We've been asked to bid for a public hospital group's central store. They buy by tender and will measure every figure at acceptance. They want a low driverless tug that follows magnetic tape, slips under a supply trolley and tows it away. It must also carry 150 kg of boxes spread over its top while pulling one of their older drawbar trolleys. Either trolley weighs up to 500 kg, needs about 150 N to keep rolling and can snatch with 785 N. Speed is 45 m/min. Plan on 300 a year.

The newer trolleys have 520 mm between their wheels. Their catch plate hangs 355 mm above the floor, with a slot 34 mm long in the direction of travel and 80 mm across. The older ones have a drawbar eye 25 mm thick and 60 mm across, with a 22 mm hole, centred 260 mm up. The tape head must sit 20 to 40 mm above the floor, and the floor tags read up to 80 mm. The goods lift allows 1,550 mm of length, the service van's ramp 180 kg. Floors are dry sealed concrete with dips and humps of 8 mm.

Fully loaded at full speed, it has to stop within 0.7 m. It should run three hours between charges, driving half the time. Nobody may have to lift more than 15 kg to change batteries, and one person must be able to push a broken-down tug out of the aisle, even with flat batteries. The electrics follow EN 1175. People walk beside it, so no sharp corners at the front. We're a sheet-metal and machine shop: no big presses, and nobody here can fill and grind welded bodywork into a smooth shape.

The designer's answer:

**What the trolleys and the floor ask**

The catch plate at 355 mm sets the height. The slot and the drawbar eye set two towing points. The pieces add up to about 154 kg. With the cables I carry 155 kg through the load sums, so the full train is 155 + 150 + 500 = 805 kg. At the trolley's 0.3 N/kg it needs 241 N to roll. The 785 N snatch is a load for the towing parts, not something the drive must pull.

**Steering with a load on the tail**

The simplest layout is two driven wheels fixed in mid-body, with castors at the ends. In a curve the drawbar may pull with 175 N at 45 degrees, which is 124 N sideways, 519 mm behind the drive. That is 64 N m. Over a 260 mm track each wheel would need 247 N just to hold the heading, and one wheel gives 200 N steadily. A single steered wheel avoids this, but needs a steering motor and its driver.

I put both driven wheels on a carrier that swivels 90 degrees each way under the body. Their speed difference steers it. Two fixed rear wheels hold the body's heading, and two castors carry the front. The same side pull puts 124 x 519 / 405 = 159 N on the rear wheels. With an empty deck they carry an estimated 330 N, which holds about 198 N at a grip of 0.6. Six steel plates, 14 kg together, hang in the tail for that reason. The batteries sit ahead of the drive and load the castors.

**Two motors between two wheels**

Each motor with gearhead and brake is 180 mm long, and the wheels' inner faces are 220 mm apart. The motors therefore lie side by side, one ahead of the axle and one behind, each driving its wheel by a 14 to 21 tooth chain. With the 20:1 gearhead this makes 30:1. At 80 % efficiency, 0.64 N m at the motor gives 15 N m at the wheel, or 200 N on a 75 mm radius: 400 N for the pair. At 95 rpm the 150 mm wheels run at 45 m/min.

The carrier rocks 4 degrees each way on a 16 mm pin, so both wheels stay down where the floor differs by up to 18 mm between them. It turns on a hollow spindle in two 6008 bearings. Slipping wheels push 510 N at the floor, 170 mm below the bearings' middle. That makes 87 N m, or up to 3.7 kN on one bearing at 25 mm spacing. The motor and tape-head cables pass through the spindle.

**Keeping grip over dips**

A rigidly mounted drive would hang clear in an 8 mm dip while the castors and rear wheels carry the body. Mine slides on two 25 mm hardened posts, 16 mm down and 20 mm up, with a hard stop at 22. Each post has two ball bushes and a spring of 5 N/mm, compressed 59 mm to 295 N. With the drive's own weight the wheels carry about 850 N and slip at 510 N. At the lower stop each spring still gives 215 N, and the wheels slip at about 413 N, more than the motors' steady pull.

A worm gearmotor with a 19 mm crank raises the drive 20 mm, so that the tug can be pushed; the roller of a 16 mm crank would hold the drive up at 12 mm down. The springs then press with 790 N and the drive adds its weight. The crank needs about 17 N m on the way, and the motor gives 25. The lift bar is 9 mm thick and sees 129 MPa; one of 12 mm would strike the lid before the drive meets its hard stop.

**Catching the slot**

A crank that drives the tow pin up directly would jam it against the plate whenever the slot is not exactly above. Here two springs lift the pin and the crank only pushes it down. The pin waits against the plate and jumps in as the tug creeps forward. Down, it lies 2 mm under the deck. Up, it reaches 385 mm, 30 mm past the plate's underside. The motor's 10 N m on a 25 mm throw gives 400 N at mid-stroke; less the springs' 84 N, that draws it out again.

The snatch may act 59 mm above the pin's bush: 785 x 59 / 2,651 mm³ = 17 MPa in the 30 mm pin. A 123 mm long flanged ball bush takes the moment.

The old drawbars go into a jaw on a tail step 101 mm below the deck, so the boxes clear them. A 20 mm drop pin held by an R-clip sees about 12 MPa. The hitch screws are countersunk, because the drawbar swings over them.

**A body we can make**

The frame is 3 and 4 mm steel with local 6 to 10 mm plates, all laser-cut. Tabs, slots and notches set most cross plates for welding. Three 3 mm lids form the deck. With all 150 kg spread on the middle lid, treated as a strip between its ledges, 1,500 x 356 / 8 on 439 mm of width gives 101 MPa.

A welded nose with round corners needs the filling and grinding we can't do. It is vacuum-formed ABS, 3 mm thick, which asks for 1.5 degrees of draft and leaves one seam to the walls. The front bumper bolts through spacers to a steel beam behind the nose, so the plastic takes none of its load.

Spindle, housing, axle, hubs and posts are turned. The axle block and pin block are milled. The polyurethane treads are moulded onto knurled, grooved hubs. The bumpers' rubber end caps are moulded too. Motors, chains, bearings, castors, batteries, sensors and switchgear are bought.

**Power, stopping and cables**

Two 12 V, 38 Ah sealed batteries of 12.5 kg hold 912 Wh. Neither pole is joined to the frame, and all four are covered. Rolling the full train takes 241 N x 0.75 m/s = 181 W, some 265 W from the battery. Half the time driving, plus 25 W for controls, averages about 160 W. With 70 % of the capacity usable, that is 4 h.

Ultrasonic sensors slow the tug from 1.8 m and trip a safety relay at 0.7 m. The spring brakes can hold more than the tyres, so grip decides: 0.11 m of reaction plus 0.44 m at 510 N. Power cables run along the right wall and most small-motor and signal cables along the left. From the spindle the drive's cables lie free for 550 mm, which spreads the 90 degree twist.

**Building it and getting back in**

The frame is welded and coated first. The drive unit is built on the bench and lowered in through the deck, then the pin unit. Electrics and bumpers follow, then the nose, which drops onto two pegs and takes three screws. The batteries go in one at a time from above, and the lids close the deck. The nose lifts off again with the bumper in place and lays the terminals open.

**Check against the brief**

- Under the trolley: met, 338 mm high over the pin's wiper and 452 mm wide over the finger grips. A tug on an 8 mm hump under a trolley in an 8 mm dip takes 16 of the 17 mm under the catch plate; a deck 3 mm higher would touch there. The 1 mm that is left is to be measured.
- Length: met, 1,372 mm over both bumpers.
- Mass: about 155 kg estimated, 25 kg under the ramp's 180 kg; to be weighed.
- Slot and drawbar eye: met, with 30 mm of pin through the plate and 33 mm of free height for the 25 mm eye. Over an 8 mm hump or dip the drawbar has to give up to 6 mm in height.
- 785 N snatch: stresses in both pins are low; the long bush and the welds are to be tested.
- 500 kg towed, 150 kg on deck, 45 m/min: met by calculation on the straight, 241 N of 400 N, and 101 MPa in the lid of the steel's 235.
- Dips and humps of 8 mm: not shown, with 16 down, 20 up and 4 degrees of rock. A dip under the drive with humps under the other wheels takes all 16 down and leaves nothing for tread wear or tolerances; more drop, with shorter sleeves and a lower roller, has to be worked out. One drive wheel in a dip with the other on a hump takes 3.5 degrees; 10 down and 3 degrees would do for only one dip or hump at a time. At the lower stop, springs of 8 N/mm would leave 2 x 168 + 258 = 594 N on the wheels and stop the train in 0.75 m; those of 5 N/mm leave 2 x 215 + 258 = 688 N.
- Stop within 0.7 m: 0.55 m calculated, 0.66 m with the drive at its lower stop; to be tested.
- Three hours: about 4 h estimated, to be tested.
- Battery lift: met, 12.5 kg.
- Pushing by one person: met while there is power, about 50 N with the drive raised and the deck clear. With flat batteries it takes two M8 jacking screws, which the tug doesn't carry, a clear deck and an open lid: to be tested. Under a trolley the lid is out of reach: missed there. The lift worm needs a hand crank that can be reached from outside under a trolley; its route has to be worked out.
- Tape head: met on a flat floor, 30 mm within 20 to 40. With the drive in an 8 mm dip and the head over an 8 mm hump, 30 - 16 = 14 mm, and the other way round 30 + 16 = 46 mm: missed there. The buyer must say whether the limits hold there too; if so, the head needs a floating mount.
- Tags: met, 52 mm, and 68 mm at worst, of 80.
- EN 1175: to be assessed.
- Front corners: met, 18 mm radius or more on the nose and 15 mm at the bumper. Its rail is 420 mm long, and a half-domed rubber cap covers each whole end; flat caps as high as the rubber would leave 2 mm of the rail's cut edge bare above and below.
- 300 a year: not shown. The body needs one forming tool, the treads and end caps need moulds, and the hours for each tug have to be set against the shop's capacity.

Some weak spots stay open. With an empty deck the rear wheels have little side grip to spare, so the controller slows to 15 m/min in curves. That misses 45 m/min if the buyer wants it there too, which we have to ask; it would take more weight on the rear wheels. The bumper has 11 mm of overtravel, enough to stop from 3 m/min, which takes 7.5 + 2 mm, but not at 45 m/min, where the ultrasonic field must do the work; protection of people needs its own assessment, and at full speed it is missed. A safety laser scanner in the nose must take over that field, as wide as the trolley and longer than the measured stop; its room and price are to be worked out. The model that follows has neither this scanner nor the lift worm's hand crank, and both hold up its release, because the buyer will measure. With the carrier turned 90 degrees and rocked to its stop, a tread passes 0.9 mm under a post's foot screw; the 3.5 degrees that the floor asks for leave 1.9 mm. The raised lift bar comes within 4 mm of the middle lid, so the drive should be lifted only with the deck clear. The tape head has to come off from below before the drive unit can be lifted out.

design.py (build123d, millimetres) builds the pieces and their assembly, and ends with product, the parts list, where each made piece names the folder of its shop programs. Its other words: bodies: what moves as one, the first standing still; joins: how the copies of a body hold; joints: a tree, each at 0 in the pose drawn; stops: copies that meet at the end of a range; couples: gears, screws, belts and cables; followers: pushed along until they touch; rolls: how it runs on the floor; springs: their two ends; cables: drawn only; order: each copy with the way it comes from, and how far; show: about six seconds of the product at work; along: threaded on before the wire is fixed; pushed: stays until it is moved on; bends: pressed aside as the other moves; carries: the load of its use; yearly: how many are made in a year; spec: the ratings, loads, sizes and flows of such a product; drives: what moves each axis; tools: tool points with their payload; tolerances: datums, sizes and fits that matter, by piece. Part 1 of 5:

FILE: design.py
"""Latent towing AGV: one sprung, swivelling differential drive, a lifting tow pin and a tail hitch. The nose points to -y."""

import functools
import math

from build123d import *


def sin(degrees):
    return math.sin(math.radians(degrees))


def cos(degrees):
    return math.cos(math.radians(degrees))


def tan(degrees):
    return math.tan(math.radians(degrees))


# ---------------------------------------------------------------- stock and standards
THIN, SKIN, WEB, PLATE, THICK, PAD, SLAB = 2, 3, 4, 6, 8, 10, 20  # sheet gauges
BEND_R = {THIN: 2, SKIN: 3, WEB: 4, PLATE: 8}  # inside radius by gauge
PITCH = {3: 0.5, 4: 0.7, 5: 0.8, 6: 1, 8: 1.25, 10: 1.5}  # metric coarse
CLEAR = {3: 3.4, 4: 4.5, 5: 5.5, 6: 6.6, 8: 9, 10: 11}  # ISO 273 medium
SUNK = 2.24  # head of an ISO 10642 screw, in diameters
LEAD_IN, PIN_NOSE = 0.5, 2
BOTH = (-1, 1)

# ---------------------------------------------------------------- body
HALF = 225
INNER = HALF - SKIN
DECK = 337
EDGE_R = 18
FLANGE = 30
SKIRT, RELIEF = 28, 82
SEAM = -460  # the nose is formed in one piece and meets the walls here
SEAM_GAP = 0.5
NOSE_SKIRT_Y = -508
BELLY_Y, BELLY_FLAT, BELLY_SPAN, BELLY_R = 65, 118, 238, 150
REAR_RELIEF_Y, REAR_SKIRT_Y = 541, 571
STEP_Y, STEP_Z = 500, 236
TAIL_Y = 624
FOOT_Y, FOOT_Z, FOOT_RISE = 654, 98, 24
GRIP_Z, GRIP_L, GRIP_H, GRIP_LIP, CUT_R = 292, 48, 14, 1.5, 3.5
REAR_GRIP_Y, FRONT_GRIP_Y = 281, -501

NOSE_Y = -645
NOSE_WALL = 3
KNEE, KNEE_R, SLOPE = 158, 60, 32
FACET_X, FACET, FACET_R = 130, 6, 30
CORNER_R = 24
DRAFT = 1.5  # on the nose's sides and top
NOSE_SCREWS, NOSE_SCREW_BACK = (-130, 0, 130), 15
NOSE_BRACKET, NOSE_BRACKET_Y, NOSE_BRACKET_HOLE = (40, 30, 50), -485, 20  # sets each flank on a peg in the castor plate: width, foot, height
NOSE_PEG, PEG_HOLE, PEG_LIP = (6, 24), 10, 2  # a grommet in the bracket takes the peg
NOSE_NOTCH, NOTCH_R, NOSE_LIFT = (400, 22), 6, 35  # behind the bumper, which stays on when the nose is lifted over it and drawn forward

# nose fittings: across, then height on the upright face or distance up the slope
SCREEN_UP, BEZEL, LIT = 114, (186, 136, 5), (154, 86)
SCREEN_CASE, SCREEN_CUT = (172, 122, 32), (174, 124)
CLAMP_W, CLAMP_HOLES, CLAMP_LEG = 80, (50, 75), SCREEN_CUT[1] / 2 + 5
CLAMP_PAD, CLAMP_SQUEEZE = (90, 8, 4), 0.8  # rubber under the clamp's legs takes up the scatter of the formed wall
LAMP_X, LAMP_UP, LAMP_D = 181, 106, 44
STOP_UP, STOP_D = 42, 30
BUTTON_X, BUTTON_UP, BUTTON_D = 112, (88, 148), 25
LEGEND, LEGEND_UP, SELECTOR_LEGEND_UP = ((26, 14), (28, 42)), (110, 182.5), 65
NUMBER_W, NUMBER_Z, NUMBER_TOP = 50, 103, 162
SONAR_X, SONAR_Z, SONAR_RIM = 104, 132, 34
EYE_PITCH, EYE_Z, EYE_RIM = 74, 82, 19
M22, M16, M30, M12 = 22, 16, 30, 12  # panel threads
PANEL_PLAY = 0.3  # IEC 60947-5-1 takes a 22.3 hole
RING_NUT = {M16: 21, M22: 28, M30: 37}
BUMPER_L, BUMPER_H, BUMPER_OUT = 420, 30, 36  # the length of rail and rubber, without the caps
BUMPER_Z = SKIRT + BUMPER_H / 2
RAIL_BACK, RAIL_WALL, RAIL_DEEP, RAIL_MOUTH = 2.5, 2, 11, 18
RAIL_SLOT, RAIL_RIB = 8.4, 3  # two ribs keep the M5 hexagon heads from turning
BUMPER_SCREWS, BUMPER_HOLE = (-174, -106, -38, 38, 106, 174), 6
BUMPER_SPACER, BUMPER_GAP = (10, 5.3, 15), 1  # they put the front rail's load on the steel beam, and hold it clear of the nose
LEAD_X, LEAD_SLOT = 192, 6  # each edge's lead leaves beyond the last screw, by slots that are open to the left end of rubber and rail
LEAD_BUSH = (3.5, LEAD_SLOT, 8, 1, 10)  # bore, outside, flange, its thickness, length
EDGE_PLUG, PLUG_WAY, PLUG_HOLE = (9.5, 22), 12, 15  # the plug on that lead, the way that it has through the tail, and the hole for that way's bush
TAIL_FITTING_Z, TAIL_LAMP_X, TAIL_SOCKET_X = 180, 175, (-115, -60, 0, 60, 115)  # isolator, charge socket, sounder, brake release, stop button

# ---------------------------------------------------------------- frame
DRIVE_Y = BELLY_Y
DRIVE_BAY, BATTERY_BAY = 436, 210
BULKHEAD_Y = (DRIVE_Y - DRIVE_BAY / 2 - WEB, DRIVE_Y + DRIVE_BAY / 2)  # front faces
BATTERY_Y = BULKHEAD_Y[0] - BATTERY_BAY / 2
CONTROL_Y = BULKHEAD_Y[0] - BATTERY_BAY - WEB
FLOOR_Z = 84
LEDGE_X, LEDGE_Z, LEDGE_NOTCH = 178, DECK - SKIN - THICK, 5  # its notches space the cross walls
TAB, TAB_X, TAB_PLAY = (40, SKIN), 120, 0.2  # tabs and slots set the frame's plates for welding
FLOOR_WINDOW, FLOOR_WINDOW_X = (100, 130), 115
WAY_X, WAY_Z, WAY_D, WAY_BORE = 198, (205, 255), 35, 28  # cable ways
HOOP_W = 30
TONGUE, TONGUE_GAP = (300, 26), (NOSE_WALL + WEB) * tan(DRAFT)  # it leans with the nose
LID_GAP, LID_SCREW_X, LID_SCREW_END, LID_HOLE = 0.5, 186, 30, 4.8
LID_SEAMS = (SEAM, BULKHEAD_Y[0] + WEB / 2, BULKHEAD_Y[1] + WEB / 2, STEP_Y - SKIN)
LID_ROWS = (3, 3, 2)
FINGER_HOLE, FINGER_AT = 25, (-140, 45)  # across, and from each lid's rear end
SEAT, SEAT_TAB, SEAT_HOLE_X, SEAT_HOLE_Y = (120, 35), 60, 32, 19
CASTOR_X, CASTOR_Y, CASTOR_H, CASTOR_TRAIL = 125, -455, 128, 38
REAR_WHEEL_X, REAR_WHEEL_Y, REAR_WHEEL_H = 172, 470, 125
CASTOR_D, CASTOR_W, CASTOR_TOP, CASTOR_HOLES = 100, 32, (85, 100), (60, 80)
SHELF_Y, SHELF_Z = -522, CASTOR_H + THICK  # front edge and top of the castor plate
READER_WAY = (-400, 16)
WHEEL_PLATE_Y, WHEEL_PLATE_NOTCH = 415, (230, 48)  # its front edge; the pin unit hangs in the notch
WHEEL_PLATE_TOP, DOUBLER_Z = REAR_WHEEL_H + THICK, STEP_Z - SKIN - THICK
TAIL_WEB_X, TAIL_WEB_Y, TAIL_WEB_W, TAIL_WEB_TAB = 145, 588, 30, (16, 6)
TAIL_LEAD_Y = 570
# The rear wheels alone hold the body's heading, so 14 kg of plates hang behind them, against the batteries.
WEIGHT, WEIGHT_AT, WEIGHT_HOLES, WEIGHT_PLATES = (196, 76), (112, 579), 140, 3
BEAM, BEAM_Y, ARM_X = (366, 50, 36), NOSE_Y - BUMPER_GAP + BUMPER_SPACER[2], 24
HITCH_Y, HITCH_BASE, HITCH_HOLES = 562, (140, 100), (104, 64)
JAW, JAW_BACK, DROP_PIN_D, DROP_PIN_Y, DROP_PIN_WAY = (60, 86, 48), 40, 20, 22, 23
R_CLIP_D, R_CLIP_L, R_CLIP_HOLE, R_CLIP_DOWN = 4, 78, 4.5, 13  # DIN 11024, through the drop pin under the jaw

# ---------------------------------------------------------------- drive unit, about the swivel axis
WHEEL_D, WHEEL_W, TREAD, TREAD_R, TRACK = 150, 40, 8, 4, 260
AXLE_Z = WHEEL_D / 2
AXLE_D = 25
B6204, B6008 = (20, 47, 14), (40, 68, 15)  # ISO 15 bore, outside, width
JOURNAL_X = TRACK / 2 - B6204[2]
AXLE_END = TRACK / 2 + B6204[2]
HUB_BOSS, HUB_SPIGOT, HUB_BORE, HUB_RELIEF, HUB_PCD = (52, 12), (32, 3), 27, (40, 3), 42
HUB_SEAT = B6204[1] - 0.025  # within ISO 286 P7: the outer rings turn with the aluminium hub and sit tight, so the 6204s have C3 clearance
HUB_GROOVE, HUB_GROOVE_Z = (4, 2), 10  # two grooves in the knurled rim lock the tread
HUB_CLIP, SWIVEL_CLIP, ROCK_CLIP = (49.5, 1.75), (71, 2.5), (15.2, 1)  # DIN 472 and 471 groove, thickness
END_WASHER = (28, 4)
CHAIN_PITCH, ROLLER_D, TOOTH_W, LINKS = 9.525, 6.35, 5.3, 38  # ISO 606 06B-1
WHEEL_TEETH, MOTOR_TEETH = 21, 14
CHAIN_X = TRACK / 2 - WHEEL_W / 2 - HUB_BOSS[1] - TOOTH_W / 2
WHEEL_PITCH_R, MOTOR_PITCH_R = (CHAIN_PITCH / 2 / sin(180 / teeth) for teeth in (WHEEL_TEETH, MOTOR_TEETH))


def chain_centres():
    """Distance between the sprockets at which the chain closes, and the slant of its runs."""
    centres = 100
    for _ in range(6):
        slant = math.degrees(math.asin((WHEEL_PITCH_R - MOTOR_PITCH_R) / centres))
        centres = (LINKS - WHEEL_TEETH * (0.5 + slant / 180) - MOTOR_TEETH * (0.5 - slant / 180)) * CHAIN_PITCH / 2 / cos(slant)
    return centres, slant


MOTOR_Y, CHAIN_SLANT = chain_centres()
CHAIN_RUN = MOTOR_Y * cos(CHAIN_SLANT) / CHAIN_PITCH
WHEEL_PHASE = 90 - CHAIN_SLANT
MOTOR_PHASE = WHEEL_PHASE - (math.ceil(CHAIN_RUN) - CHAIN_RUN) * 360 / MOTOR_TEETH
GEARHEAD, GEARHEAD_PCD, GEARHEAD_PILOT = 90, 104, 36
GEARHEAD_L, MOTOR_L, BRAKE_L, BRAKE_D = 60, 92, 28, 72
MOTOR_SHAFT, MOTOR_KEY, MOTOR_HUB = (18, 40), (6, 20), (30, 22)  # DIN 6885 key
MOTOR_SOCKET = (140, 25, 8)  # behind the flange, over the shaft, proud
TENSION, TENSION_OUT = 4, 1  # slot travel, and how far its middle lies beyond the new chain's place
CARRIER_X, CARRIER_Z, CARRIER_TOP, CARRIER_L, CARRIER_LAP = 76, 20, 142, 147, 35
GUARD_OUT, GUARD_Z, GUARD_LOW, GUARD_END = 25, 122, 104, 135
GUARD_SCREW_Y, GUARD_SCREW_Z = (-120, -60), 135
TAPE_SENSOR, TAPE_Z, TAPE_SCREW_X = (165, 30, 25), 30, 55
TAPE_Y = -CARRIER_L - 2 * WEB  # face that carries the sensor
TAPE_ARM_Y, TAPE_ARM_Z, TAPE_TOP = -134, (63, 87), 98
ROCK_Z, ROCK_D, ROCK = 100, 16, 4
ROCK_BUSH = (20, 24, 2, 16)  # outside, flange, flange thickness, length in the ear
BLOCK_W, BLOCK_L, SADDLE_W, SADDLE_Z, SADDLE_R, BLOCK_HOLES = 60, 66, 34, 91, 11, (40, 44)
AXLE_SET_X, AXLE_SPOT, CONE_TIP = 16, (6, 2.5, 3.5), 2  # cone-point set screws sit in two spots on the axle: mouth, drill, depth
YOKE_Z, YOKE, CHEEK_W = 128, (76, 100), 50
BLOCK_TOP = YOKE_Z - 2.1  # the ears meet the yoke at the end of the rock
CHEEK_Y = BLOCK_L / 2 + ROCK_BUSH[2] + 0.3
SPINDLE_Z = YOKE_Z + THICK
SPINDLE_FLANGE, SPINDLE_SPIGOT, SPINDLE_COLLAR, SPINDLE_BORE = (76, 8), (32, 5), (48, 6), 22
SPINDLE_HOLES, ARM_PCD, ARM_DOWEL = 42, 31, (5, 16)
CABLE_BUSH = (19, SPINDLE_BORE + 0.4, 23.6, 1, PAD)  # lines the stop arm
CABLE_GRIP_L, GRIP_PLACES = 10, ((-4.5, 1.5), (4.5, 1.5), (0, -5.5))  # holds the two motor cables and the tape sensor's in the spindle's foot
SWIVEL_Z = SPINDLE_Z + SPINDLE_FLANGE[1] + SPINDLE_COLLAR[1]  # underside of the lower bearing
SPACER_L, RACE_SHOULDER = 10, 60
SWIVEL_TOP = SWIVEL_Z + 2 * B6008[2] + SPACER_L
ARM_Z, ARM_L, ARM_W = SWIVEL_TOP + SPACER_L, 56, 28  # stops 70 N m, at which the wheels slip
CAM_R, CAM_OFFSET, CAM_GAP = 40, 2, 3  # the arm's eccentric rim is 1 to 5 from the swivel sensor from lock to lock
HOUSING_D, HOUSING_LIP, HOUSING_RIM, HOUSING_FLANGE, HOUSING_PCD = 84, 4, 7, (128, 8), 108
BUFFER, BUFFER_CORE, BUFFER_Y = (22, 30), 16, 50  # polyurethane on a steel spacer
BUFFERS = [((ARM_W + BUFFER[0]) / 2, -side * BUFFER_Y) for side in BOTH]
SLIDE_Z = 163
SLIDE_TOP = SLIDE_Z + THICK
SLIDE_W, SLIDE_D, SLIDE_TAB = 64, 136, (106, 32)
DROP, RAISE = 16, 22  # travel of the suspension
POST_Y, POST_D, POST_PILOT, POST_TOP = 100, 25, (16, 7.5), 301
POST_WASHER = (30, 10.5, 2.5)  # ISO 7093
JACK_Y, JACK_TONGUE = 140, 20  # two M8 screws put in here draw the springs together at assembly, or raise a dead drive
BRIDGE_Z, BRIDGE_W, BRIDGE_WAY, BRIDGE_WAY_X = 242, 130, (56, 36), -19
BRIDGE_TOP = BRIDGE_Z + THICK
SLEEVE_Z = SLIDE_TOP + RAISE
SLEEVE_L = POST_TOP - DROP - SLEEVE_Z
SLEEVE_D, SLEEVE_FLANGE, SLEEVE_PCD, SLEEVE_FLOAT = 42, (64, 8), 53, 0.5
POST_BUSH = (35, 40)  # KH2540 ball bush, 1850 N static: a pull of 400 N loads it with 1060 N and drags the slide with some 20 N
# With the drive's own weight the two springs put 850 N on its wheels, and leave 325 N on the castors and 330 N on the rear wheels.
SPRING_D, SPRING_WIRE, SPRING_COILS, FREE_LENGTH = 56, 4.5, 6, 130  # 5 N/mm, 295 N as fitted
SPRING_L = BRIDGE_Z - SLIDE_TOP
LIFT_BAR = (30, 9)
LIFT_ROLLER, PIN_ROLLER = (19, 11, 8), (16, 11, 6)  # cam followers KR19 and KR16: outside, width, stud
LIFT_STUD, PIN_STUD, ROLLER_GAP = (20, 10, 13), (16, 8, 11), 0.6  # their studs: length, threaded end, shoulder
LIFT_THROW, LIFT_STROKE = 19, 20  # at the bottom the roller lies 2 under the bar of a fully dropped drive
LIFT_Z = POST_TOP + LIFT_STROKE - LIFT_THROW - LIFT_ROLLER[0] / 2
LIFT_CRANK, LIFT_CRANK_X, LIFT_SHAFT, LIFT_KEY = (52, 15), 17, 14, (5, 14)
FLAG, FLAG_AT = (6, 25), 9.5  # this screw locks the crank, and its head is what the two switches see
LIFT_PLATE_X, LIFT_PLATE, LIFT_HOLES, LIFT_PILOT = 42, (80, 77), (60, 48), 26
LIMIT_L, LIMIT_GAP, LIMIT_SET = 45, 1.5, 6  # M12 inductive switch and the travel of its slot
ANGLE, ANGLE_HOLES, ANGLE_SLOT = (24, 21, 58), (13, 13), (35, LIFT_Z - BRIDGE_TOP)  # its bracket
LIFT_LIMIT_AT, SWIVEL_SENSOR_X = (28, 47), 74  # 13.5 from the crank and 8 from the motor plate, outside their fields

# ---------------------------------------------------------------- tow pin, about its own axis
PIN_Y = (BULKHEAD_Y[1] + WEB + STEP_Y - SKIN) / 2
PIN_BAY = STEP_Y - SKIN - BULKHEAD_Y[1] - WEB
PIN_D, PIN_STROKE, PIN_TOP, PIN_OVER = 30, 50, DECK - 2, 1
PIN_STEP = (20, 24.5)  # its shoulder stands on the block, and a screw draws it down
LM30, LM30_PCD, LM30_SEAT = (45, 123, 74, 10), 60, 4  # the long bush, for the drawbar's moment: outside, length, flange, its thickness
CRADLE_Z, CRADLE_X, CRADLE_L, CRADLE_LOW, CRADLE_SHORT = 308, 64, 132, 104, 262
PIN_BLOCK_Z, PIN_BLOCK = 124, (84, 116, 25)
PIN_BLOCK_MID = PIN_BLOCK_Z + PIN_BLOCK[2] / 2
PIN_CRANK_Z = PIN_BLOCK_Z + PIN_BLOCK[2] + PIN_ROLLER[0] / 2 + PIN_STROKE / 2
PIN_CRANK, PIN_CRANK_X, PIN_SHAFT, PIN_KEY = (26, 16, 12), 45, 12, (4, 16)  # hub, tip, thickness; 3 clear of the block, and its stud 3 clear of the cradle
PIN_HOLES, PIN_PILOT = (44, 36), 20
GUIDE_Y, GUIDE, ANCHOR, ANCHOR_Z = 33, (8, 30), (8, 16), 288  # ISO 7379 shoulder screws
PIN_SPRING_X, PIN_SPRING_D, PIN_SPRING_WIRE = -53, 16, 1.6  # each pulls 57 N with the pin down and 27 N with it up
PIN_LIMIT_Y, PIN_LIMIT_Z = 50, PIN_BLOCK_Z + PIN_BLOCK[2] + PIN_STROKE - 2  # it sees the block 2 before the pin is right up
CRANK_LIMIT_R = (PIN_STROKE + PIN_CRANK[1]) / 2 + LIMIT_GAP  # two switches look at the crank's tip, at its bottom and top dead centres
SENSOR_CLAMP, SENSOR_CLAMP_AXIS, SENSOR_CLAMP_HOLES, SENSOR_CLAMP_R = (32, 12, 20), 11, 22, 70  # it holds each of them 5 beside the block, outside whose way they look
WIPER_HOLE = 36

# ---------------------------------------------------------------- batteries and electrics
HANDLE_D, HANDLE_Y, HANDLE_H, HANDLE_R, HANDLE_THREAD = 12, 80, 231, 25, 18  # the tray's handle stands between the blocks and keeps them apart
BATTERY, BATTERY_GAP, POLE_AT, POLE_POST = (165, 197, 170), HANDLE_D + 1, (59, 80), (16, 4)  # 12 V 38 Ah block
TRAY_Z = FLOOR_Z + WEB
BATTERY_TOP = TRAY_Z + THIN + BATTERY[2]
TRAY_SIDE, TRAY_LIP = 100, 30
STRAP, ROD_Y, ROD_L, ROD_WAY = (36, 128), 48, 200, 16  # the tray finds the rods wherever the ledges let it down
POLE_X = (BATTERY[0] + BATTERY_GAP) / 2 + POLE_AT[0]  # the poles lie outboard, far from strap, rods and handle
POLE_COVER, POLE_HOOD, COVER_WALL, COVER_GRIP = 16, (28, 12.4, 11.5), 2, 0.6  # its height, the room for the lug, its wall, and how much its bore is under the post
FUSE, FUSE_AT = (50, 20, 18), 30  # its insulated case, and how far from the pole that begins
READER, READER_SCREW_X = (80, 80, 32), 48
PANEL, PANEL_Z, PANEL_WINDOW = (348, 168), 226, (310, 134)
PANEL_SCREWS = [(side * 167, up) for side in BOTH for up in (-4, 76)]  # all above the switchgear
DRIVER, DRIVER_X, DRIVER_HOLES = (75, 118, 33), (-124, -42), 108
BOARD, BOARD_X, BOARD_HOLES, STANDOFF = (150, 100, 1.6), 77, (140, 90), 10
PLUG_ROW = 39
PLUGS = {"motor supply": (-54, -1), "supply": (-36, -1), "reader": (-20, -1), "field": (8, -1), "tail": (46, -1),  # along the board, lower or upper row
         "lift": (-54, 1), "pin": (-40, 1), "drives": (-16, 1), "tape": (0, 1), "panel": (32, 1), "radio": (48, 1)}
DIN_Y, DIN_L, DIN_SCREW_X = -482, 376, 180  # EN 60715 rail 35 x 7.5
DIN_RAIL = (35, 27, 7.5, 1)
MODULE_L, MODULE_SHOULDER, MODULE_H, TERMINAL_PITCH = 72, 50, 68, 10
# The row leaves a gap of 10 in line with each motor driver's lower screw.
MINUS_X, MAIN_X, CONTACTOR_X, FIELD_X, RELAY_X, RADIO_X = -160, -138, -101, 48, 121, 157
BREAKERS_X, BREAKER_W = (-74, -56, -28, -10), 18  # drives, lift, pin, controls
RELAY_W, RELAY_PORT = 45, (13, 20)  # its socket for the front edge's plug: across, height
JUNCTION, JUNCTION_AT, JUNCTION_HOLES = (80, 40, 28), (126, 478), 92
POWER_D, FEED_D, WIRE_D, MOTOR_CABLE_D, TRUNK_D, BUS_D, PAIR_D, LEAD_D = 5.5, 4, 3, 8, 9, 4, 5, 3  # cables
PORT_PITCH, PORT_Y, TRUNK_PORT, EDGE_PORT = 12, -9, (24, 18), (11, 20)  # sockets on the junction box
MOTOR_PORT, BUS_PORT, POWER_PORT, SAFE_PORT = WAY_Z[1] - PANEL_Z, (24, 40), (20, 17), (12, -24)  # sockets on a motor driver; the speed output lies beside the safety input
NOSE_BOX, NOSE_BOX_Z, NOSE_PORTS, NOSE_TRUNK_X = (150, 34, 26), 119, (14, 16, 10), 8  # all the nose's leads plug in here: pitch across, pitch upward, ways in a row
CLIP, CLIP_EYE, CLIP_OUT, CLIP_Z, CLIP_Y = (28, 28, 3), (25, 22, 5), 20.5, 254, (-60, 105)  # cable ties on the right wall
LEAD_CLIP_X, LEAD_CLIP_BACK = (RELAY_X + RELAY_PORT[0], 72), 32  # ties for the front and the rear edge's lead
SCREEN_PORT, TAPE_PORT_X = (64, 20), 70

UP, DOWN, FORE, AFT, LEFT, RIGHT = (0, 0, 1), (0, 0, -1), (0, -1, 0), (0, 1, 0), (1, 0, 0), (-1, 0, 0)
ON_FLOOR = (Align.CENTER, Align.CENTER, Align.MIN)
HANGING = (Align.CENTER, Align.CENTER, Align.MAX)


# ---------------------------------------------------------------- shared features
def facing(point, normal, x_dir=None):
    return Plane(origin=point, x_dir=x_dir, z_dir=normal).location


def corners(across, along):
    return [(i * across / 2, j * along / 2) for i in BOTH for j in BOTH]


def bolt_circle(diameter, count, start=0):
    return [(diameter / 2 * cos(start + k * 360 / count), diameter / 2 * sin(start + k * 360 / count)) for k in range(count)]


def rims(shape, *circles):
    """The circular edges of a turned piece, each by its diameter and height."""
    return [e for e in shape.edges().filter_by(GeomType.CIRCLE) if any(abs(2 * e.radius - d) < 1e-3 and (e.arc_center - Vector(0, 0, z)).length < 1e-3 for d, z in circles)]


def bent(plane, points, gauge):
    """Section of a bent sheet about its middle line."""
    with BuildSketch(plane) as section:
        with BuildLine():
            FilletPolyline(*points, radius=BEND_R[gauge] + gauge / 2)
        trace(line_width=gauge)
    return section.sketch


def blind_thread(size, depth):
    """A tapped hole whose tap drill goes three pitches deeper."""
    Hole(size / 2, depth)
    Hole((size - PITCH[size]) / 2, depth + 3 * PITCH[size])


def sunk_hole(size, hole=None):
    CounterSinkHole((hole or CLEAR[size]) / 2, SUNK * size / 2, counter_sink_angle=90)


# ---------------------------------------------------------------- places on the nose
UPRIGHT = facing((0, NOSE_Y, 0), FORE, LEFT)
SLOPED = facing((0, NOSE_Y, KNEE), (0, -cos(SLOPE), sin(SLOPE)), LEFT)
NOSE_TOP = Pos(0, SEAM, DECK) * Rot(DRAFT, 0, 0)


def on_nose(face, x, up):
    if abs(x) <= FACET_X:
        return face * Pos(x, up)
    side = math.copysign(1, x)
    return face * Pos(side * FACET_X, up) * Rot(0, side * FACET, 0) * Pos((x - side * FACET_X) / cos(FACET), 0)


def on_corner(side, z):
    behind_facet = NOSE_Y + CORNER_R / cos(FACET) - FACET_X * tan(FACET)
    x = (HALF - CORNER_R / cos(DRAFT) - (SEAM - behind_facet) * tan(DRAFT)) / (1 - tan(FACET) * tan(DRAFT))
    return facing((side * x, behind_facet + x * tan(FACET), z), (side, -1, 0)) * Pos(0, 0, CORNER_R)


SCREEN_PLACE = on_nose(SLOPED, 0, SCREEN_UP)
LAMP_PLACES = [on_nose(SLOPED, side * LAMP_X, LAMP_UP) for side in BOTH]
STOP_PLACE, SELECTOR_PLACE = (on_nose(SLOPED, side * LAMP_X, STOP_UP) for side in BOTH)
BUTTON_PLACES = [on_nose(SLOPED, side * BUTTON_X, up) for up in BUTTON_UP for side in BOTH]
SONAR_PLACES = [on_nose(UPRIGHT, side * SONAR_X, SONAR_Z) for side in BOTH]
EYE_PLACES = [on_nose(UPRIGHT, k * EYE_PITCH, EYE_Z) for k in range(-2, 3)]
CORNER_EYE_PLACES = [on_corner(side, EYE_Z) for side in BOTH]
FLANKS = [facing((side * HALF, SEAM, 0), (side, -tan(DRAFT), 0), (tan(DRAFT), side, 0)) for side in BOTH]
FRONT_GRIP_PLACES = [flank * Pos(side * (FRONT_GRIP_Y - SEAM), GRIP_Z) for side, flank in zip(BOTH, FLANKS)]
NOSE_SCREW_PLACES = [NOSE_TOP * Pos(x, -NOSE_SCREW_BACK) for x in NOSE_SCREWS]
NOSE_BRACKET_PLACES = [flank * Pos(side * (NOSE_BRACKET_Y - SEAM), SHELF_Z + PEG_LIP, -NOSE_WALL) * Rot(-90, 0, 0) for side, flank in zip(BOTH, FLANKS)]
NOSE_PEGS = [tuple((place * Pos(0, NOSE_BRACKET_HOLE)).position)[:2] for place in NOSE_BRACKET_PLACES]
TAIL_LAMP_PLACES = [facing((side * TAIL_LAMP_X, TAIL_Y, TAIL_FITTING_Z), AFT, RIGHT) for side in BOTH]
ISOLATOR_PLACE, CHARGE_PLACE, SOUNDER_PLACE, RELEASE_PLACE, TAIL_STOP_PLACE = TAIL_SOCKET_PLACES = [facing((x, TAIL_Y, TAIL_FITTING_Z), AFT, RIGHT) for x in TAIL_SOCKET_X]


def lid_rows(lid):
    first, last = LID_SEAMS[lid] + LID_SCREW_END, LID_SEAMS[lid + 1] - LID_SCREW_END
    return [first + k * (last - first) / (LID_ROWS[lid] - 1) for k in range(LID_ROWS[lid])]


LID_SCREW_Y = [y for lid in range(3) for y in lid_rows(lid)]


# ================================================================ body
@functools.cache
def nose_body(inset=0, low=SKIRT, back=SEAM - SEAM_GAP):
    """The nose as a solid, or the room that lies inset behind its skin."""
    front, knee, crease = NOSE_Y + inset, KNEE - inset * tan(SLOPE / 2), FACET_X - inset * tan(FACET / 2)
    wide, rise, band = HALF + 20, 330, 40
    with BuildPart() as body:
        with BuildLine(Plane.YZ) as profile:
            FilletPolyline((front, low), (front, knee), (front + rise * tan(SLOPE), knee + rise), radius=KNEE_R - inset)
        with BuildSketch(Plane.XY.offset(low)) as plan:
            edge = front + (wide - crease) * tan(FACET)
            Polygon((-wide, front + band), (-wide, edge), (-crease, front), (crease, front), (wide, edge), (wide, front + band), align=None)
            fillet(plan.vertices().group_by(Axis.Y)[0], FACET_R - inset)
        sweep(path=profile.line)
        with BuildSketch(Plane.YZ):
            core = front + band - 10
            Polygon((core, low), (0, low), (0, knee + rise), (core + rise * tan(SLOPE), knee + rise), (core, knee), align=None)
        extrude(amount=wide, both=True)
        split(bisect_by=Plane.XY.offset(DECK + band), keep=Keep.BOTTOM)
        for side in BOTH:
            split(bisect_by=Plane((side * (HALF - inset), SEAM, 0), z_dir=(side, -tan(DRAFT), 0)), keep=Keep.BOTTOM)
        flanks = body.faces().filter_by(lambda f: abs(f.normal_at().X) > 0.99)
        fillet([e for f in flanks for e in f.edges() if low + 1 < e.center().Z < DECK + band - 1 and e.center().Y < SEAM], CORNER_R - inset)
        split(bisect_by=Plane(NOSE_TOP).offset(-inset), keep=Keep.BOTTOM)
        split(bisect_by=Plane.XZ.offset(-back), keep=Keep.TOP)
        fillet([e for e in body.faces().sort_by(Axis.Z)[-1].edges() if e.center().Y < back - 1], EDGE_R - inset)
    return body.part


def make_nose():
    through = 4 * NOSE_WALL
    with BuildPart() as nose:
        add(nose_body())
        add(nose_body(NOSE_WALL, SKIRT - 5, SEAM + 5), mode=Mode.SUBTRACT)
        for side, flank in zip(BOTH, FLANKS):  # the front relief starts in the nose
            with BuildSketch(flank):
                run = side * (SEAM - NOSE_SKIRT_Y)
                Polygon((-run, SKIRT), (run, SKIRT), (run, 2 * RELIEF - SKIRT), align=None)
            extrude(amount=through, both=True, mode=Mode.SUBTRACT)
        with BuildSketch(SCREEN_PLACE):
            RectangleRounded(*SCREEN_CUT, CUT_R)
        extrude(amount=-through, mode=Mode.SUBTRACT)
        with BuildSketch(*FRONT_GRIP_PLACES):
            RectangleRounded(GRIP_L, GRIP_H, CUT_R)
        extrude(amount=through, both=True, mode=Mode.SUBTRACT)
        with Locations(*LAMP_PLACES, STOP_PLACE, SELECTOR_PLACE, *BUTTON_PLACES):
            Hole((M22 + PANEL_PLAY) / 2, through)
        with Locations(*EYE_PLACES, *CORNER_EYE_PLACES):
            Hole((M16 + PANEL_PLAY) / 2, through)
        with Locations(*SONAR_PLACES):
            Hole((M30 + PANEL_PLAY) / 2, through)
        with BuildSketch(UPRIGHT * Pos(0, SKIRT)):
            RectangleRounded(NOSE_NOTCH[0], 2 * NOSE_NOTCH[1], NOTCH_R)
        extrude(amount=-through, mode=Mode.SUBTRACT)
        with Locations(*NOSE_SCREW_PLACES):
            CounterSinkHole(LID_HOLE / 2, SUNK * 2, through, 90)
    return nose.part


def make_nose_bracket():
    wide, foot, high = NOSE_BRACKET
    with BuildPart() as bracket:
        extrude(bent(Plane.YZ, [(foot, WEB / 2), (WEB / 2, WEB / 2), (WEB / 2, high)], WEB), amount=wide / 2, both=True)
        with Locations((0, NOSE_BRACKET_HOLE)):
            Hole(PEG_HOLE / 2)
    return bracket.part


TAIL_LINE = [(STEP_Y, DECK), (STEP_Y, STEP_Z), (TAIL_Y, STEP_Z), (TAIL_Y, FOOT_Z + FOOT_RISE), (FOOT_Y, FOOT_Z), (FOOT_Y, SKIRT)]


def make_left_wall():
    """Its outer face lies on x = 0."""
    belly = [(BELLY_Y - BELLY_SPAN, RELIEF), (BELLY_Y - BELLY_FLAT, SKIRT), (BELLY_Y + BELLY_FLAT, SKIRT), (BELLY_Y + BELLY_SPAN, RELIEF)]
    with BuildPart() as wall:
        with BuildSketch(Plane.XZ):
            with BuildLine():
                FilletPolyline((-SKIN / 2, 0), (-SKIN / 2, DECK - SKIN / 2), (-FLANGE, DECK - SKIN / 2), radius=EDGE_R - SKIN / 2)
            trace(line_width=SKIN)
        extrude(amount=FOOT_Y, both=True)
        with BuildSketch(Plane.YZ) as outline:
            Polygon((SEAM, DECK), (SEAM, RELIEF), *belly, (REAR_RELIEF_Y, RELIEF), (REAR_SKIRT_Y, SKIRT), *TAIL_LINE[::-1], align=None)
            for points, radius in ((belly[1:3], BELLY_R), (belly[::3], BELLY_R / 3), ([(REAR_RELIEF_Y, RELIEF), (REAR_SKIRT_Y, SKIRT), *TAIL_LINE[1:5]], 2 * SKIN)):
                fillet([v for v in outline.vertices() if any(math.dist((v.X, v.Y), p) < 0.01 for p in points)], radius)
            with Locations((REAR_GRIP_Y, GRIP_Z)):
                RectangleRounded(GRIP_L, GRIP_H, CUT_R, mode=Mode.SUBTRACT)
        extrude(amount=-FLANGE, mode=Mode.INTERSECT)
    return wall.part


def make_right_wall():
    with BuildPart() as wall:
        add(make_left_wall())
        mirror(about=Plane.YZ, mode=Mode.REPLACE)
    return wall.part


def make_tail_sheet():
    half, slant = SKIN / 2, SKIN / 2 * tan(math.degrees(math.atan2(FOOT_Y - TAIL_Y, FOOT_RISE)) / 2)
    middle = [(y - half, z - drop) for (y, z), drop in zip(TAIL_LINE, (0, half, half, slant, slant, 0))]
    with BuildPart() as tail:
        extrude(bent(Plane.YZ, middle, SKIN), amount=INNER, both=True)
        fillet(tail.edges().filter_by(Axis.Y).group_by(Axis.Z)[-1], EDGE_R - SKIN)
        with BuildSketch(Plane.XZ.offset(-STEP_Y)):  # room for the walls' flanges
            with Locations(*[(side * HALF, DECK) for side in BOTH]):
                Rectangle(2 * FLANGE, 2 * SKIN)
            with Locations(*[(side * HALF, DECK) for side in BOTH]):
                RegularPolygon(2 * SKIN + EDGE_R - SKIN, 4)
            with Locations((0, CRADLE_Z - PAD / 2)):  # takes a seat's tab
                Rectangle(SEAT_TAB + TAB_PLAY, PAD + TAB_PLAY)
        extrude(amount=SKIN, mode=Mode.SUBTRACT)
        with Locations(*TAIL_LAMP_PLACES, *TAIL_SOCKET_PLACES):
            Hole((M22 + PANEL_PLAY) / 2, SKIN)
        with Locations(*[(x, HITCH_Y + y, STEP_Z) for x, y in corners(*HITCH_HOLES)]):
            Hole(CLEAR[8] / 2, SKIN)
        with Locations((0, HITCH_Y + DROP_PIN_Y, STEP_Z)):
            Hole(DROP_PIN_WAY / 2, SKIN)
        with Locations(*[facing((x, FOOT_Y, BUMPER_Z), AFT) for x in BUMPER_SCREWS]):
            Hole(BUMPER_HOLE / 2, SKIN)
        with Locations(facing((LEAD_X, FOOT_Y, BUMPER_Z), AFT)):
            Hole(PLUG_WAY / 2, SKIN)
    return tail.part


def lid(number):
    start, end = LID_SEAMS[number:number + 2]
    with BuildPart() as plate:
        with BuildSketch():
            RectangleRounded(2 * (HALF - FLANGE - LID_GAP), end - start - 2 * LID_GAP, 2)
        extrude(amount=-SKIN)
        with Locations(*[(side * LID_SCREW_X, y - (start + end) / 2) for side in BOTH for y in lid_rows(number)]):
            sunk_hole(4, LID_HOLE)
        with Locations((FINGER_AT[0], (end - start) / 2 - FINGER_AT[1])):
            Hole(FINGER_HOLE / 2)
    return plate.part


def make_front_lid():
    return lid(0)


def make_drive_lid():
    return lid(1)


def make_pin_lid():
    with BuildPart() as plate:
        add(lid(2))
        with Locations((0, PIN_Y - sum(LID_SEAMS[2:]) / 2)):
            Hole(WIPER_HOLE / 2)
    return plate.part


def lead_slot():
    """From the lead's place out through the end of rail or rubber."""
    with BuildSketch() as slot:
        SlotCenterPoint((BUMPER_L / 2, 0), (LEAD_X, 0), LEAD_SLOT)
    return slot.sketch


def make_bumper_rail():
    with BuildPart() as rail:
        with BuildSketch(Plane.YZ):
            with Locations((0, RAIL_DEEP / 2)):
                Rectangle(BUMPER_H, RAIL_DEEP)
            with Locations((0, RAIL_BACK)):
                Rectangle(BUMPER_H - 2 * RAIL_WALL, RAIL_DEEP - RAIL_BACK - RAIL_WALL, align=(Align.CENTER, Align.MIN), mode=Mode.SUBTRACT)
                Rectangle(RAIL_MOUTH, RAIL_DEEP, align=(Align.CENTER, Align.MIN), mode=Mode.SUBTRACT)
            with Locations(*[(side * (RAIL_SLOT + RAIL_WALL) / 2, RAIL_BACK) for side in BOTH]):
                Rectangle(RAIL_WALL, RAIL_RIB, align=(Align.CENTER, Align.MIN))
        extrude(amount=BUMPER_L / 2, both=True)
        extrude(lead_slot(), amount=RAIL_BACK, mode=Mode.SUBTRACT)
        with Locations(*[(x, 0) for x in BUMPER_SCREWS]):
            Hole(CLEAR[5] / 2)
    return rail.part


BULB_H, BULB_WALL, RUBBER_FOOT, RUBBER_PLAY = BUMPER_H - 4, 3, 3, 0.4
# The tape switch lies in the tip, on a web: a rib meets it after 0.5, and the hollow behind the web leaves 11 of overtravel.
TAPE_SWITCH, SWITCH_OUT, SWITCH_WEB, SWITCH_RIB = (10, 4), 27, 2, (3, 0.5)


def bulb(start, wall):
    """Outline of the bumper's hollow rubber, from start outward."""
    radius = BULB_H / 2 - wall
    with BuildSketch(Plane.YZ) as outline:
        with BuildLine():
            Polyline((radius, BUMPER_OUT - BULB_H / 2), (radius, start), (-radius, start), (-radius, BUMPER_OUT - BULB_H / 2))
            ThreePointArc((-radius, BUMPER_OUT - BULB_H / 2), (0, BUMPER_OUT - wall), (radius, BUMPER_OUT - BULB_H / 2))
        make_face()
    return outline.sketch


def make_bumper_rubber():
    with BuildPart() as rubber:
        extrude(bulb(RAIL_DEEP, 0), amount=BUMPER_L / 2, both=True)
        extrude(bulb(RAIL_DEEP + BULB_WALL, BULB_WALL), amount=BUMPER_L / 2, both=True, mode=Mode.SUBTRACT)
        with BuildSketch(Plane.YZ):
            with Locations((0, SWITCH_OUT)):
                Rectangle(BULB_H - BULB_WALL, SWITCH_WEB, align=(Align.CENTER, Align.MAX))
            with Locations((0, SWITCH_OUT + TAPE_SWITCH[1] + SWITCH_RIB[1])):
                Rectangle(SWITCH_RIB[0], BULB_WALL, align=(Align.CENTER, Align.MIN))
        extrude(amount=BUMPER_L / 2, both=True)
        with BuildSketch(Plane.YZ):  # the foot slides into the rail, over the screw heads
            with Locations((0, RAIL_DEEP - RAIL_WALL / 2)):
                Rectangle(RAIL_MOUTH - RUBBER_PLAY, RAIL_WALL)
            with Locations((0, RAIL_DEEP - RAIL_WALL - RUBBER_FOOT / 2)):
                Rectangle(BUMPER_H - 2 * RAIL_WALL - RUBBER_PLAY, RUBBER_FOOT)
        extrude(amount=BUMPER_L / 2, both=True)
        extrude(lead_slot(), amount=SWITCH_OUT + 1, mode=Mode.SUBTRACT)
    return rubber.part


def make_bumper_cap():
    """Half a dome over the whole end of rail and rubber; ahead of the rail it is hollow, so that it gives way with the rubber."""
    radius, room, floor = BUMPER_H / 2, BULB_H / 2 - BULB_WALL, RAIL_DEEP + BULB_WALL
    with BuildPart() as cap:
        add(make_dome(BUMPER_H, BUMPER_OUT - radius, radius))
        with Locations((0, 0, floor)):
            add(make_dome(2 * room, BUMPER_OUT - radius - floor, room), mode=Mode.SUBTRACT)
        split(bisect_by=Plane.YZ, keep=Keep.TOP)
    return cap.part


# ================================================================ frame
def cross_wall(low):
    """Outline of a wall across the body, notched for the ledges and the round deck edges."""
    shoulder, top = EDGE_R - 2 * SKIN, LEDGE_X + LEDGE_NOTCH
    half = [(INNER, low), (INNER, LEDGE_Z - shoulder), (INNER - shoulder, LEDGE_Z), (top, LEDGE_Z), (top, DECK - SKIN)]
    with BuildSketch() as outline:
        Polygon(*half, *[(-x, z) for x, z in half[::-1]], align=None)
    return outline.sketch


WAYS = [(side * WAY_X, z) for side in BOTH for z in WAY_Z]


def bulkhead_outline():
    """With the cable ways, and the notches in which the battery floor hangs."""
    with BuildSketch() as outline:
        add(cross_wall(FLOOR_Z))
        with Locations(*WAYS):
            Circle(WAY_D / 2, mode=Mode.SUBTRACT)
        with Locations((-TAB_X, FLOOR_Z), (TAB_X, FLOOR_Z)):
            Rectangle(TAB[0] + TAB_PLAY, 2 * WEB, mode=Mode.SUBTRACT)
    return outline.sketch


def make_bulkhead():
    with BuildPart() as wall:
        with BuildSketch():
            add(bulkhead_outline())
            with Locations(*[(side * INNER, GRIP_Z) for side in BOTH]):  # passes the finger grips
                RectangleRounded(24, GRIP_H + 10, 4, mode=Mode.SUBTRACT)
            with Locations((0, BRIDGE_Z - PAD / 2), (0, CRADLE_Z - PAD / 2)):
                Rectangle(SEAT_TAB + TAB_PLAY, PAD + TAB_PLAY, mode=Mode.SUBTRACT)
        extrude(amount=WEB)
    return wall.part


def make_control_bulkhead():
    with BuildPart() as wall:
        with BuildSketch():
            add(bulkhead_outline())
            with Locations((0, PANEL_Z)):
                RectangleRounded(*PANEL_WINDOW, 10, mode=Mode.SUBTRACT)
            with Locations(*[(side * TAB_X, CASTOR_H + THICK / 2) for side in BOTH]):
                Rectangle(TAB[0] + TAB_PLAY, THICK + TAB_PLAY, mode=Mode.SUBTRACT)
        extrude(amount=WEB)
        with Locations(*[(x, PANEL_Z + z) for x, z in PANEL_SCREWS]):
            Hole(4 / 2)
    return wall.part


def make_hoop():
    with BuildPart() as hoop:
        extrude(cross_wall(SHELF_Z), amount=WEB)
        with BuildSketch():
            with Locations((0, SHELF_Z)):
                RectangleRounded(2 * (INNER - HOOP_W), 2 * (DECK - SKIN - HOOP_W + 5 - SHELF_Z), 20)
        extrude(amount=WEB, mode=Mode.SUBTRACT)
    return hoop.part


def make_ledge():
    with BuildPart() as ledge:
        with BuildSketch():
            with Locations(((LEDGE_X + HALF - EDGE_R) / 2 - LID_SCREW_X, (LID_SEAMS[0] + LID_SEAMS[-1]) / 2)):
                Rectangle(HALF - EDGE_R - LEDGE_X, LID_SEAMS[-1] - LID_SEAMS[0])
            with Locations(*[(LEDGE_X - LID_SCREW_X, y + WEB / 2) for y in (SEAM, CONTROL_Y, *BULKHEAD_Y)]):
                Rectangle(2 * LEDGE_NOTCH, WEB + TAB_PLAY, mode=Mode.SUBTRACT)
        extrude(amount=THICK / 2, both=True)
        with Locations(*[(0, y) for y in LID_SCREW_Y]):
            Hole(4 / 2)
    return ledge.part


def make_tongue():
    with BuildPart() as tongue:
        Box(*TONGUE, WEB, align=(Align.CENTER, Align.MAX, Align.MAX))
        fillet(tongue.edges().filter_by(Axis.Z).group_by(Axis.Y)[0], 5)
        with Locations(*[(x, TONGUE_GAP - NOSE_SCREW_BACK) for x in NOSE_SCREWS]):
            Hole(4 / 2)
    return tongue.part


def make_battery_floor():
    with BuildPart() as floor:
        with BuildSketch():
            Rectangle(2 * INNER, BATTERY_BAY)
            with Locations((-TAB_X, 0), (TAB_X, 0)):
                Rectangle(TAB[0], BATTERY_BAY + 2 * WEB)
            with Locations((-FLOOR_WINDOW_X, 0), (FLOOR_WINDOW_X, 0)):
                RectangleRounded(*FLOOR_WINDOW, 15, mode=Mode.SUBTRACT)
        extrude(amount=WEB)
        with Locations((0, -ROD_Y), (0, ROD_Y)):
            Hole(6 / 2)
        with Locations((0, -HANDLE_Y), (0, HANDLE_Y)):  # room for the heads of the handle's screws
            Hole(ROD_WAY / 2)
        with Locations((-READER_SCREW_X, 0), (READER_SCREW_X, 0)):
            Hole(4 / 2)
    return floor.part


def make_castor_plate():
    narrow = INNER - 8  # inside the nose
    half = [(narrow, SHELF_Y), (narrow, SEAM), (INNER, SEAM), (INNER, CONTROL_Y)]
    with BuildPart() as plate:
        with BuildSketch() as outline:
            Polygon(*half, *[(-x, y) for x, y in half[::-1]], align=None)
            fillet(outline.vertices().group_by(Axis.Y)[0], 15)
            with Locations((-TAB_X, CONTROL_Y), (TAB_X, CONTROL_Y)):
                Rectangle(*TAB, align=(Align.CENTER, Align.MIN))
            with Locations((0, READER_WAY[0])):
                Circle(READER_WAY[1] / 2, mode=Mode.SUBTRACT)
        extrude(amount=THICK)
        with Locations(*NOSE_PEGS):
            Hole(NOSE_PEG[0] / 2)
        with Locations((-CASTOR_X, CASTOR_Y), (CASTOR_X, CASTOR_Y)):
            with GridLocations(*CASTOR_HOLES[::-1], 2, 2):
                Hole(8 / 2)
        with Locations((-DIN_SCREW_X, DIN_Y), (DIN_SCREW_X, DIN_Y)):
            Hole(5 / 2)
    return plate.part


JUNCTION_SCREWS = [(JUNCTION_AT[0] + side * JUNCTION_HOLES / 2, JUNCTION_AT[1]) for side in BOTH]
WEIGHTS = [(side * WEIGHT_AT[0], WEIGHT_AT[1]) for side in BOTH]
WEIGHT_BOLTS = [(x + side * WEIGHT_HOLES / 2, y) for x, y in WEIGHTS for side in BOTH]
TAIL_WEB_SLOT = (THICK + TAB_PLAY, TAIL_WEB_TAB[0] + TAB_PLAY)


def make_wheel_plate():
    with BuildPart() as plate:
        with BuildSketch():
            with Locations((0, WHEEL_PLATE_Y)):
                Rectangle(2 * INNER, TAIL_Y - SKIN - WHEEL_PLATE_Y, align=(Align.CENTER, Align.MIN))
                RectangleRounded(WHEEL_PLATE_NOTCH[0], 2 * WHEEL_PLATE_NOTCH[1], 10, mode=Mode.SUBTRACT)
            with Locations((-TAIL_WEB_X, TAIL_WEB_Y), (TAIL_WEB_X, TAIL_WEB_Y)):
                Rectangle(*TAIL_WEB_SLOT, mode=Mode.SUBTRACT)
        extrude(amount=THICK)
        with Locations((-REAR_WHEEL_X, REAR_WHEEL_Y), (REAR_WHEEL_X, REAR_WHEEL_Y)):
            with GridLocations(*CASTOR_HOLES, 2, 2):
                Hole(8 / 2)
        with Locations(*WEIGHT_BOLTS):
            Hole(8 / 2)
        with Locations(*JUNCTION_SCREWS):
            Hole(4 / 2)
        with Locations((0, TAIL_LEAD_Y)):
            Hole(PLUG_HOLE / 2)
    return plate.part

def make_hitch_doubler():
    with BuildPart() as plate:
        with BuildSketch():
            Rectangle(2 * INNER, HITCH_BASE[1])
            with Locations(*[(side * TAIL_WEB_X, TAIL_WEB_Y - HITCH_Y) for side in BOTH]):
                Rectangle(*TAIL_WEB_SLOT, mode=Mode.SUBTRACT)
        extrude(amount=-THICK)
        with GridLocations(*HITCH_HOLES, 2, 2):
            Hole(8 / 2)
        with Locations((0, DROP_PIN_Y)):
            Hole(DROP_PIN_WAY / 2)
    return plate.part


def make_tail_web():
    """It stands between the wheel plate and the hitch doubler, and sets the rear wheels' height."""
    high = DOUBLER_Z - WHEEL_PLATE_TOP
    with BuildPart() as web:
        with BuildSketch():
            Rectangle(TAIL_WEB_W, high)
            Rectangle(TAIL_WEB_TAB[0], high + 2 * TAIL_WEB_TAB[1])
        extrude(amount=THICK / 2, both=True)
    return web.part


def make_counterweight():
    with BuildPart() as weight:
        with BuildSketch():
            RectangleRounded(*WEIGHT, 10)
        extrude(amount=-SLAB)
        with GridLocations(WEIGHT_HOLES, 0, 2, 1):
            Hole(CLEAR[8] / 2)
    return weight.part


def make_seat():
    with BuildPart() as seat:
        Box(*SEAT, PAD, align=(Align.CENTER, Align.MIN, Align.MAX))
        fillet(seat.edges().filter_by(Axis.Z).group_by(Axis.Y)[-1], 8)
        Box(SEAT_TAB, TAB[1], PAD, align=(Align.CENTER, Align.MAX, Align.MAX))
        with Locations((-SEAT_HOLE_X, SEAT_HOLE_Y), (SEAT_HOLE_X, SEAT_HOLE_Y)):
            Hole(10 / 2)
    return seat.part


def make_bumper_beam():
    length, deep, high = BEAM
    with BuildPart() as beam:
        extrude(bent(Plane.YZ, [(deep, WEB / 2), (WEB / 2, WEB / 2), (WEB / 2, high)], WEB), amount=length / 2, both=True)
        with Locations(*[facing((x, 0, BUMPER_Z - SKIRT), FORE) for x in BUMPER_SCREWS]):
            Hole(BUMPER_HOLE / 2, WEB)
    return beam.part


def make_bumper_arm():
    front, low, top = BEAM_Y + WEB, SKIRT + WEB, SKIRT + BEAM[2]
    with BuildPart() as arm:
        with BuildSketch():
            Polygon((front, top), (front, low + PLATE), (front + PLATE, low), (front + BEAM[1] - WEB, low), (CASTOR_Y + 20, CASTOR_H - 20), (CASTOR_Y + 20, CASTOR_H), (SHELF_Y, CASTOR_H), (front + BEAM[1], top), align=None)
        extrude(amount=PLATE / 2, both=True)
    return arm.part


# ================================================================ hitch
def make_hitch_base():
    with BuildPart() as base:
        with BuildSketch():
            RectangleRounded(*HITCH_BASE, 10)
            with Locations((0, DROP_PIN_Y)):
                Circle(DROP_PIN_D / 2 + 0.5, mode=Mode.SUBTRACT)
        extrude(amount=THICK)
        with Locations(*[(x, y, THICK) for x, y in corners(*HITCH_HOLES)]):  # the drawbar swings over the heads
            sunk_hole(8)
    return base.part


def make_hitch_jaw():
    wide, long, high = JAW
    with BuildPart() as jaw:
        back = PLATE / 2 - JAW_BACK
        extrude(bent(Plane.YZ, [(back, 0), (back, high - PLATE / 2), (long - JAW_BACK, high - PLATE / 2)], PLATE), amount=wide / 2, both=True)
        fillet(jaw.edges().filter_by(Axis.Z).group_by(Axis.Y)[-1], 20)
        with Locations((0, DROP_PIN_Y, high)):
            Hole(DROP_PIN_D / 2 + 0.5, PLATE)
    return jaw.part


DROP_PIN_L, DROP_PIN_HEAD = 76, (30, 20)


def make_drop_pin():
    with BuildPart() as pin:
        Cylinder(DROP_PIN_HEAD[0] / 2, DROP_PIN_HEAD[1], align=ON_FLOOR)
        Cylinder(DROP_PIN_D / 2, DROP_PIN_L, align=HANGING)
        chamfer(rims(pin, (DROP_PIN_HEAD[0], DROP_PIN_HEAD[1]), (DROP_PIN_D, -DROP_PIN_L)), PIN_NOSE)
        with Locations(facing((0, 0, -R_CLIP_DOWN), LEFT)):
            Hole(R_CLIP_HOLE / 2)
    return pin.part


# ================================================================ carrier and wheels
MOTOR_HOLES = bolt_circle(GEARHEAD_PCD, 4, 45)


def make_carrier_base():
    with BuildPart() as base:
        Box(2 * CARRIER_X, 2 * CARRIER_L, PLATE, align=ON_FLOOR)
        with Locations(*[facing((x, y, 0), DOWN) for x, y in corners(*BLOCK_HOLES)]):
            sunk_hole(6)
    return base.part


def make_carrier_side():
    with BuildPart() as side:
        with BuildSketch() as outline:
            with Locations((-CARRIER_L, CARRIER_Z)):
                Rectangle(CARRIER_L + CARRIER_LAP, CARRIER_TOP - CARRIER_Z, align=Align.MIN)
            fillet(outline.vertices().group_by(Axis.Y)[-1], 8)
            with Locations((0, AXLE_Z)):
                Circle(AXLE_D / 2 + 0.25, mode=Mode.SUBTRACT)
            with Locations((-MOTOR_Y - TENSION_OUT, AXLE_Z)):  # the motor slides to tension the chain
                SlotCenterToCenter(TENSION, GEARHEAD_PILOT + 0.5, mode=Mode.SUBTRACT)
                with Locations(*MOTOR_HOLES):
                    SlotCenterToCenter(TENSION, CLEAR[8], mode=Mode.SUBTRACT)
        extrude(amount=PLATE)
        with Locations(*[(y, GUARD_SCREW_Z) for y in GUARD_SCREW_Y], *[(TAPE_ARM_Y, z) for z in TAPE_ARM_Z]):
            Hole(4 / 2)
    return side.part


BLOCK_Z = CARRIER_Z + PLATE
BLOCK_THREAD = 16


def block_profile():
    with BuildSketch(Plane.YZ) as profile:
        Rectangle(BLOCK_L, BLOCK_TOP - BLOCK_Z, align=(Align.CENTER, Align.MIN))
        with Locations((0, SADDLE_Z - BLOCK_Z)):  # the cables pass between the ears
            RectangleRounded(SADDLE_W, BLOCK_TOP, SADDLE_R, align=(Align.CENTER, Align.MIN), mode=Mode.SUBTRACT)
    return profile.sketch


def make_axle_block():
    with BuildPart() as block:
        extrude(block_profile(), amount=BLOCK_W / 2, both=True)
        for normal, at, diameter, half in ((LEFT, AXLE_Z, AXLE_D, BLOCK_W / 2), (AFT, ROCK_Z, ROCK_BUSH[0], BLOCK_L / 2)):
            with Locations(*[facing(Vector(normal) * side * half + (0, 0, at - BLOCK_Z), Vector(normal) * side) for side in BOTH]):
                CounterSinkHole(diameter / 2, diameter / 2 + LEAD_IN, half, 90)
        with Locations(*[facing((side * AXLE_SET_X, -BLOCK_L / 2, AXLE_Z - BLOCK_Z), FORE) for side in BOTH]):
            Hole(8 / 2, BLOCK_L / 2)
        with Locations(*[facing((x, y, 0), DOWN) for x, y in corners(*BLOCK_HOLES)]):
            blind_thread(6, BLOCK_THREAD)
    return block.part


AXLE_THREAD, JOURNAL_SHORT = 18, 0.5
AXLE_FIT, JOURNAL_FIT = AXLE_D - 0.04, B6204[0]
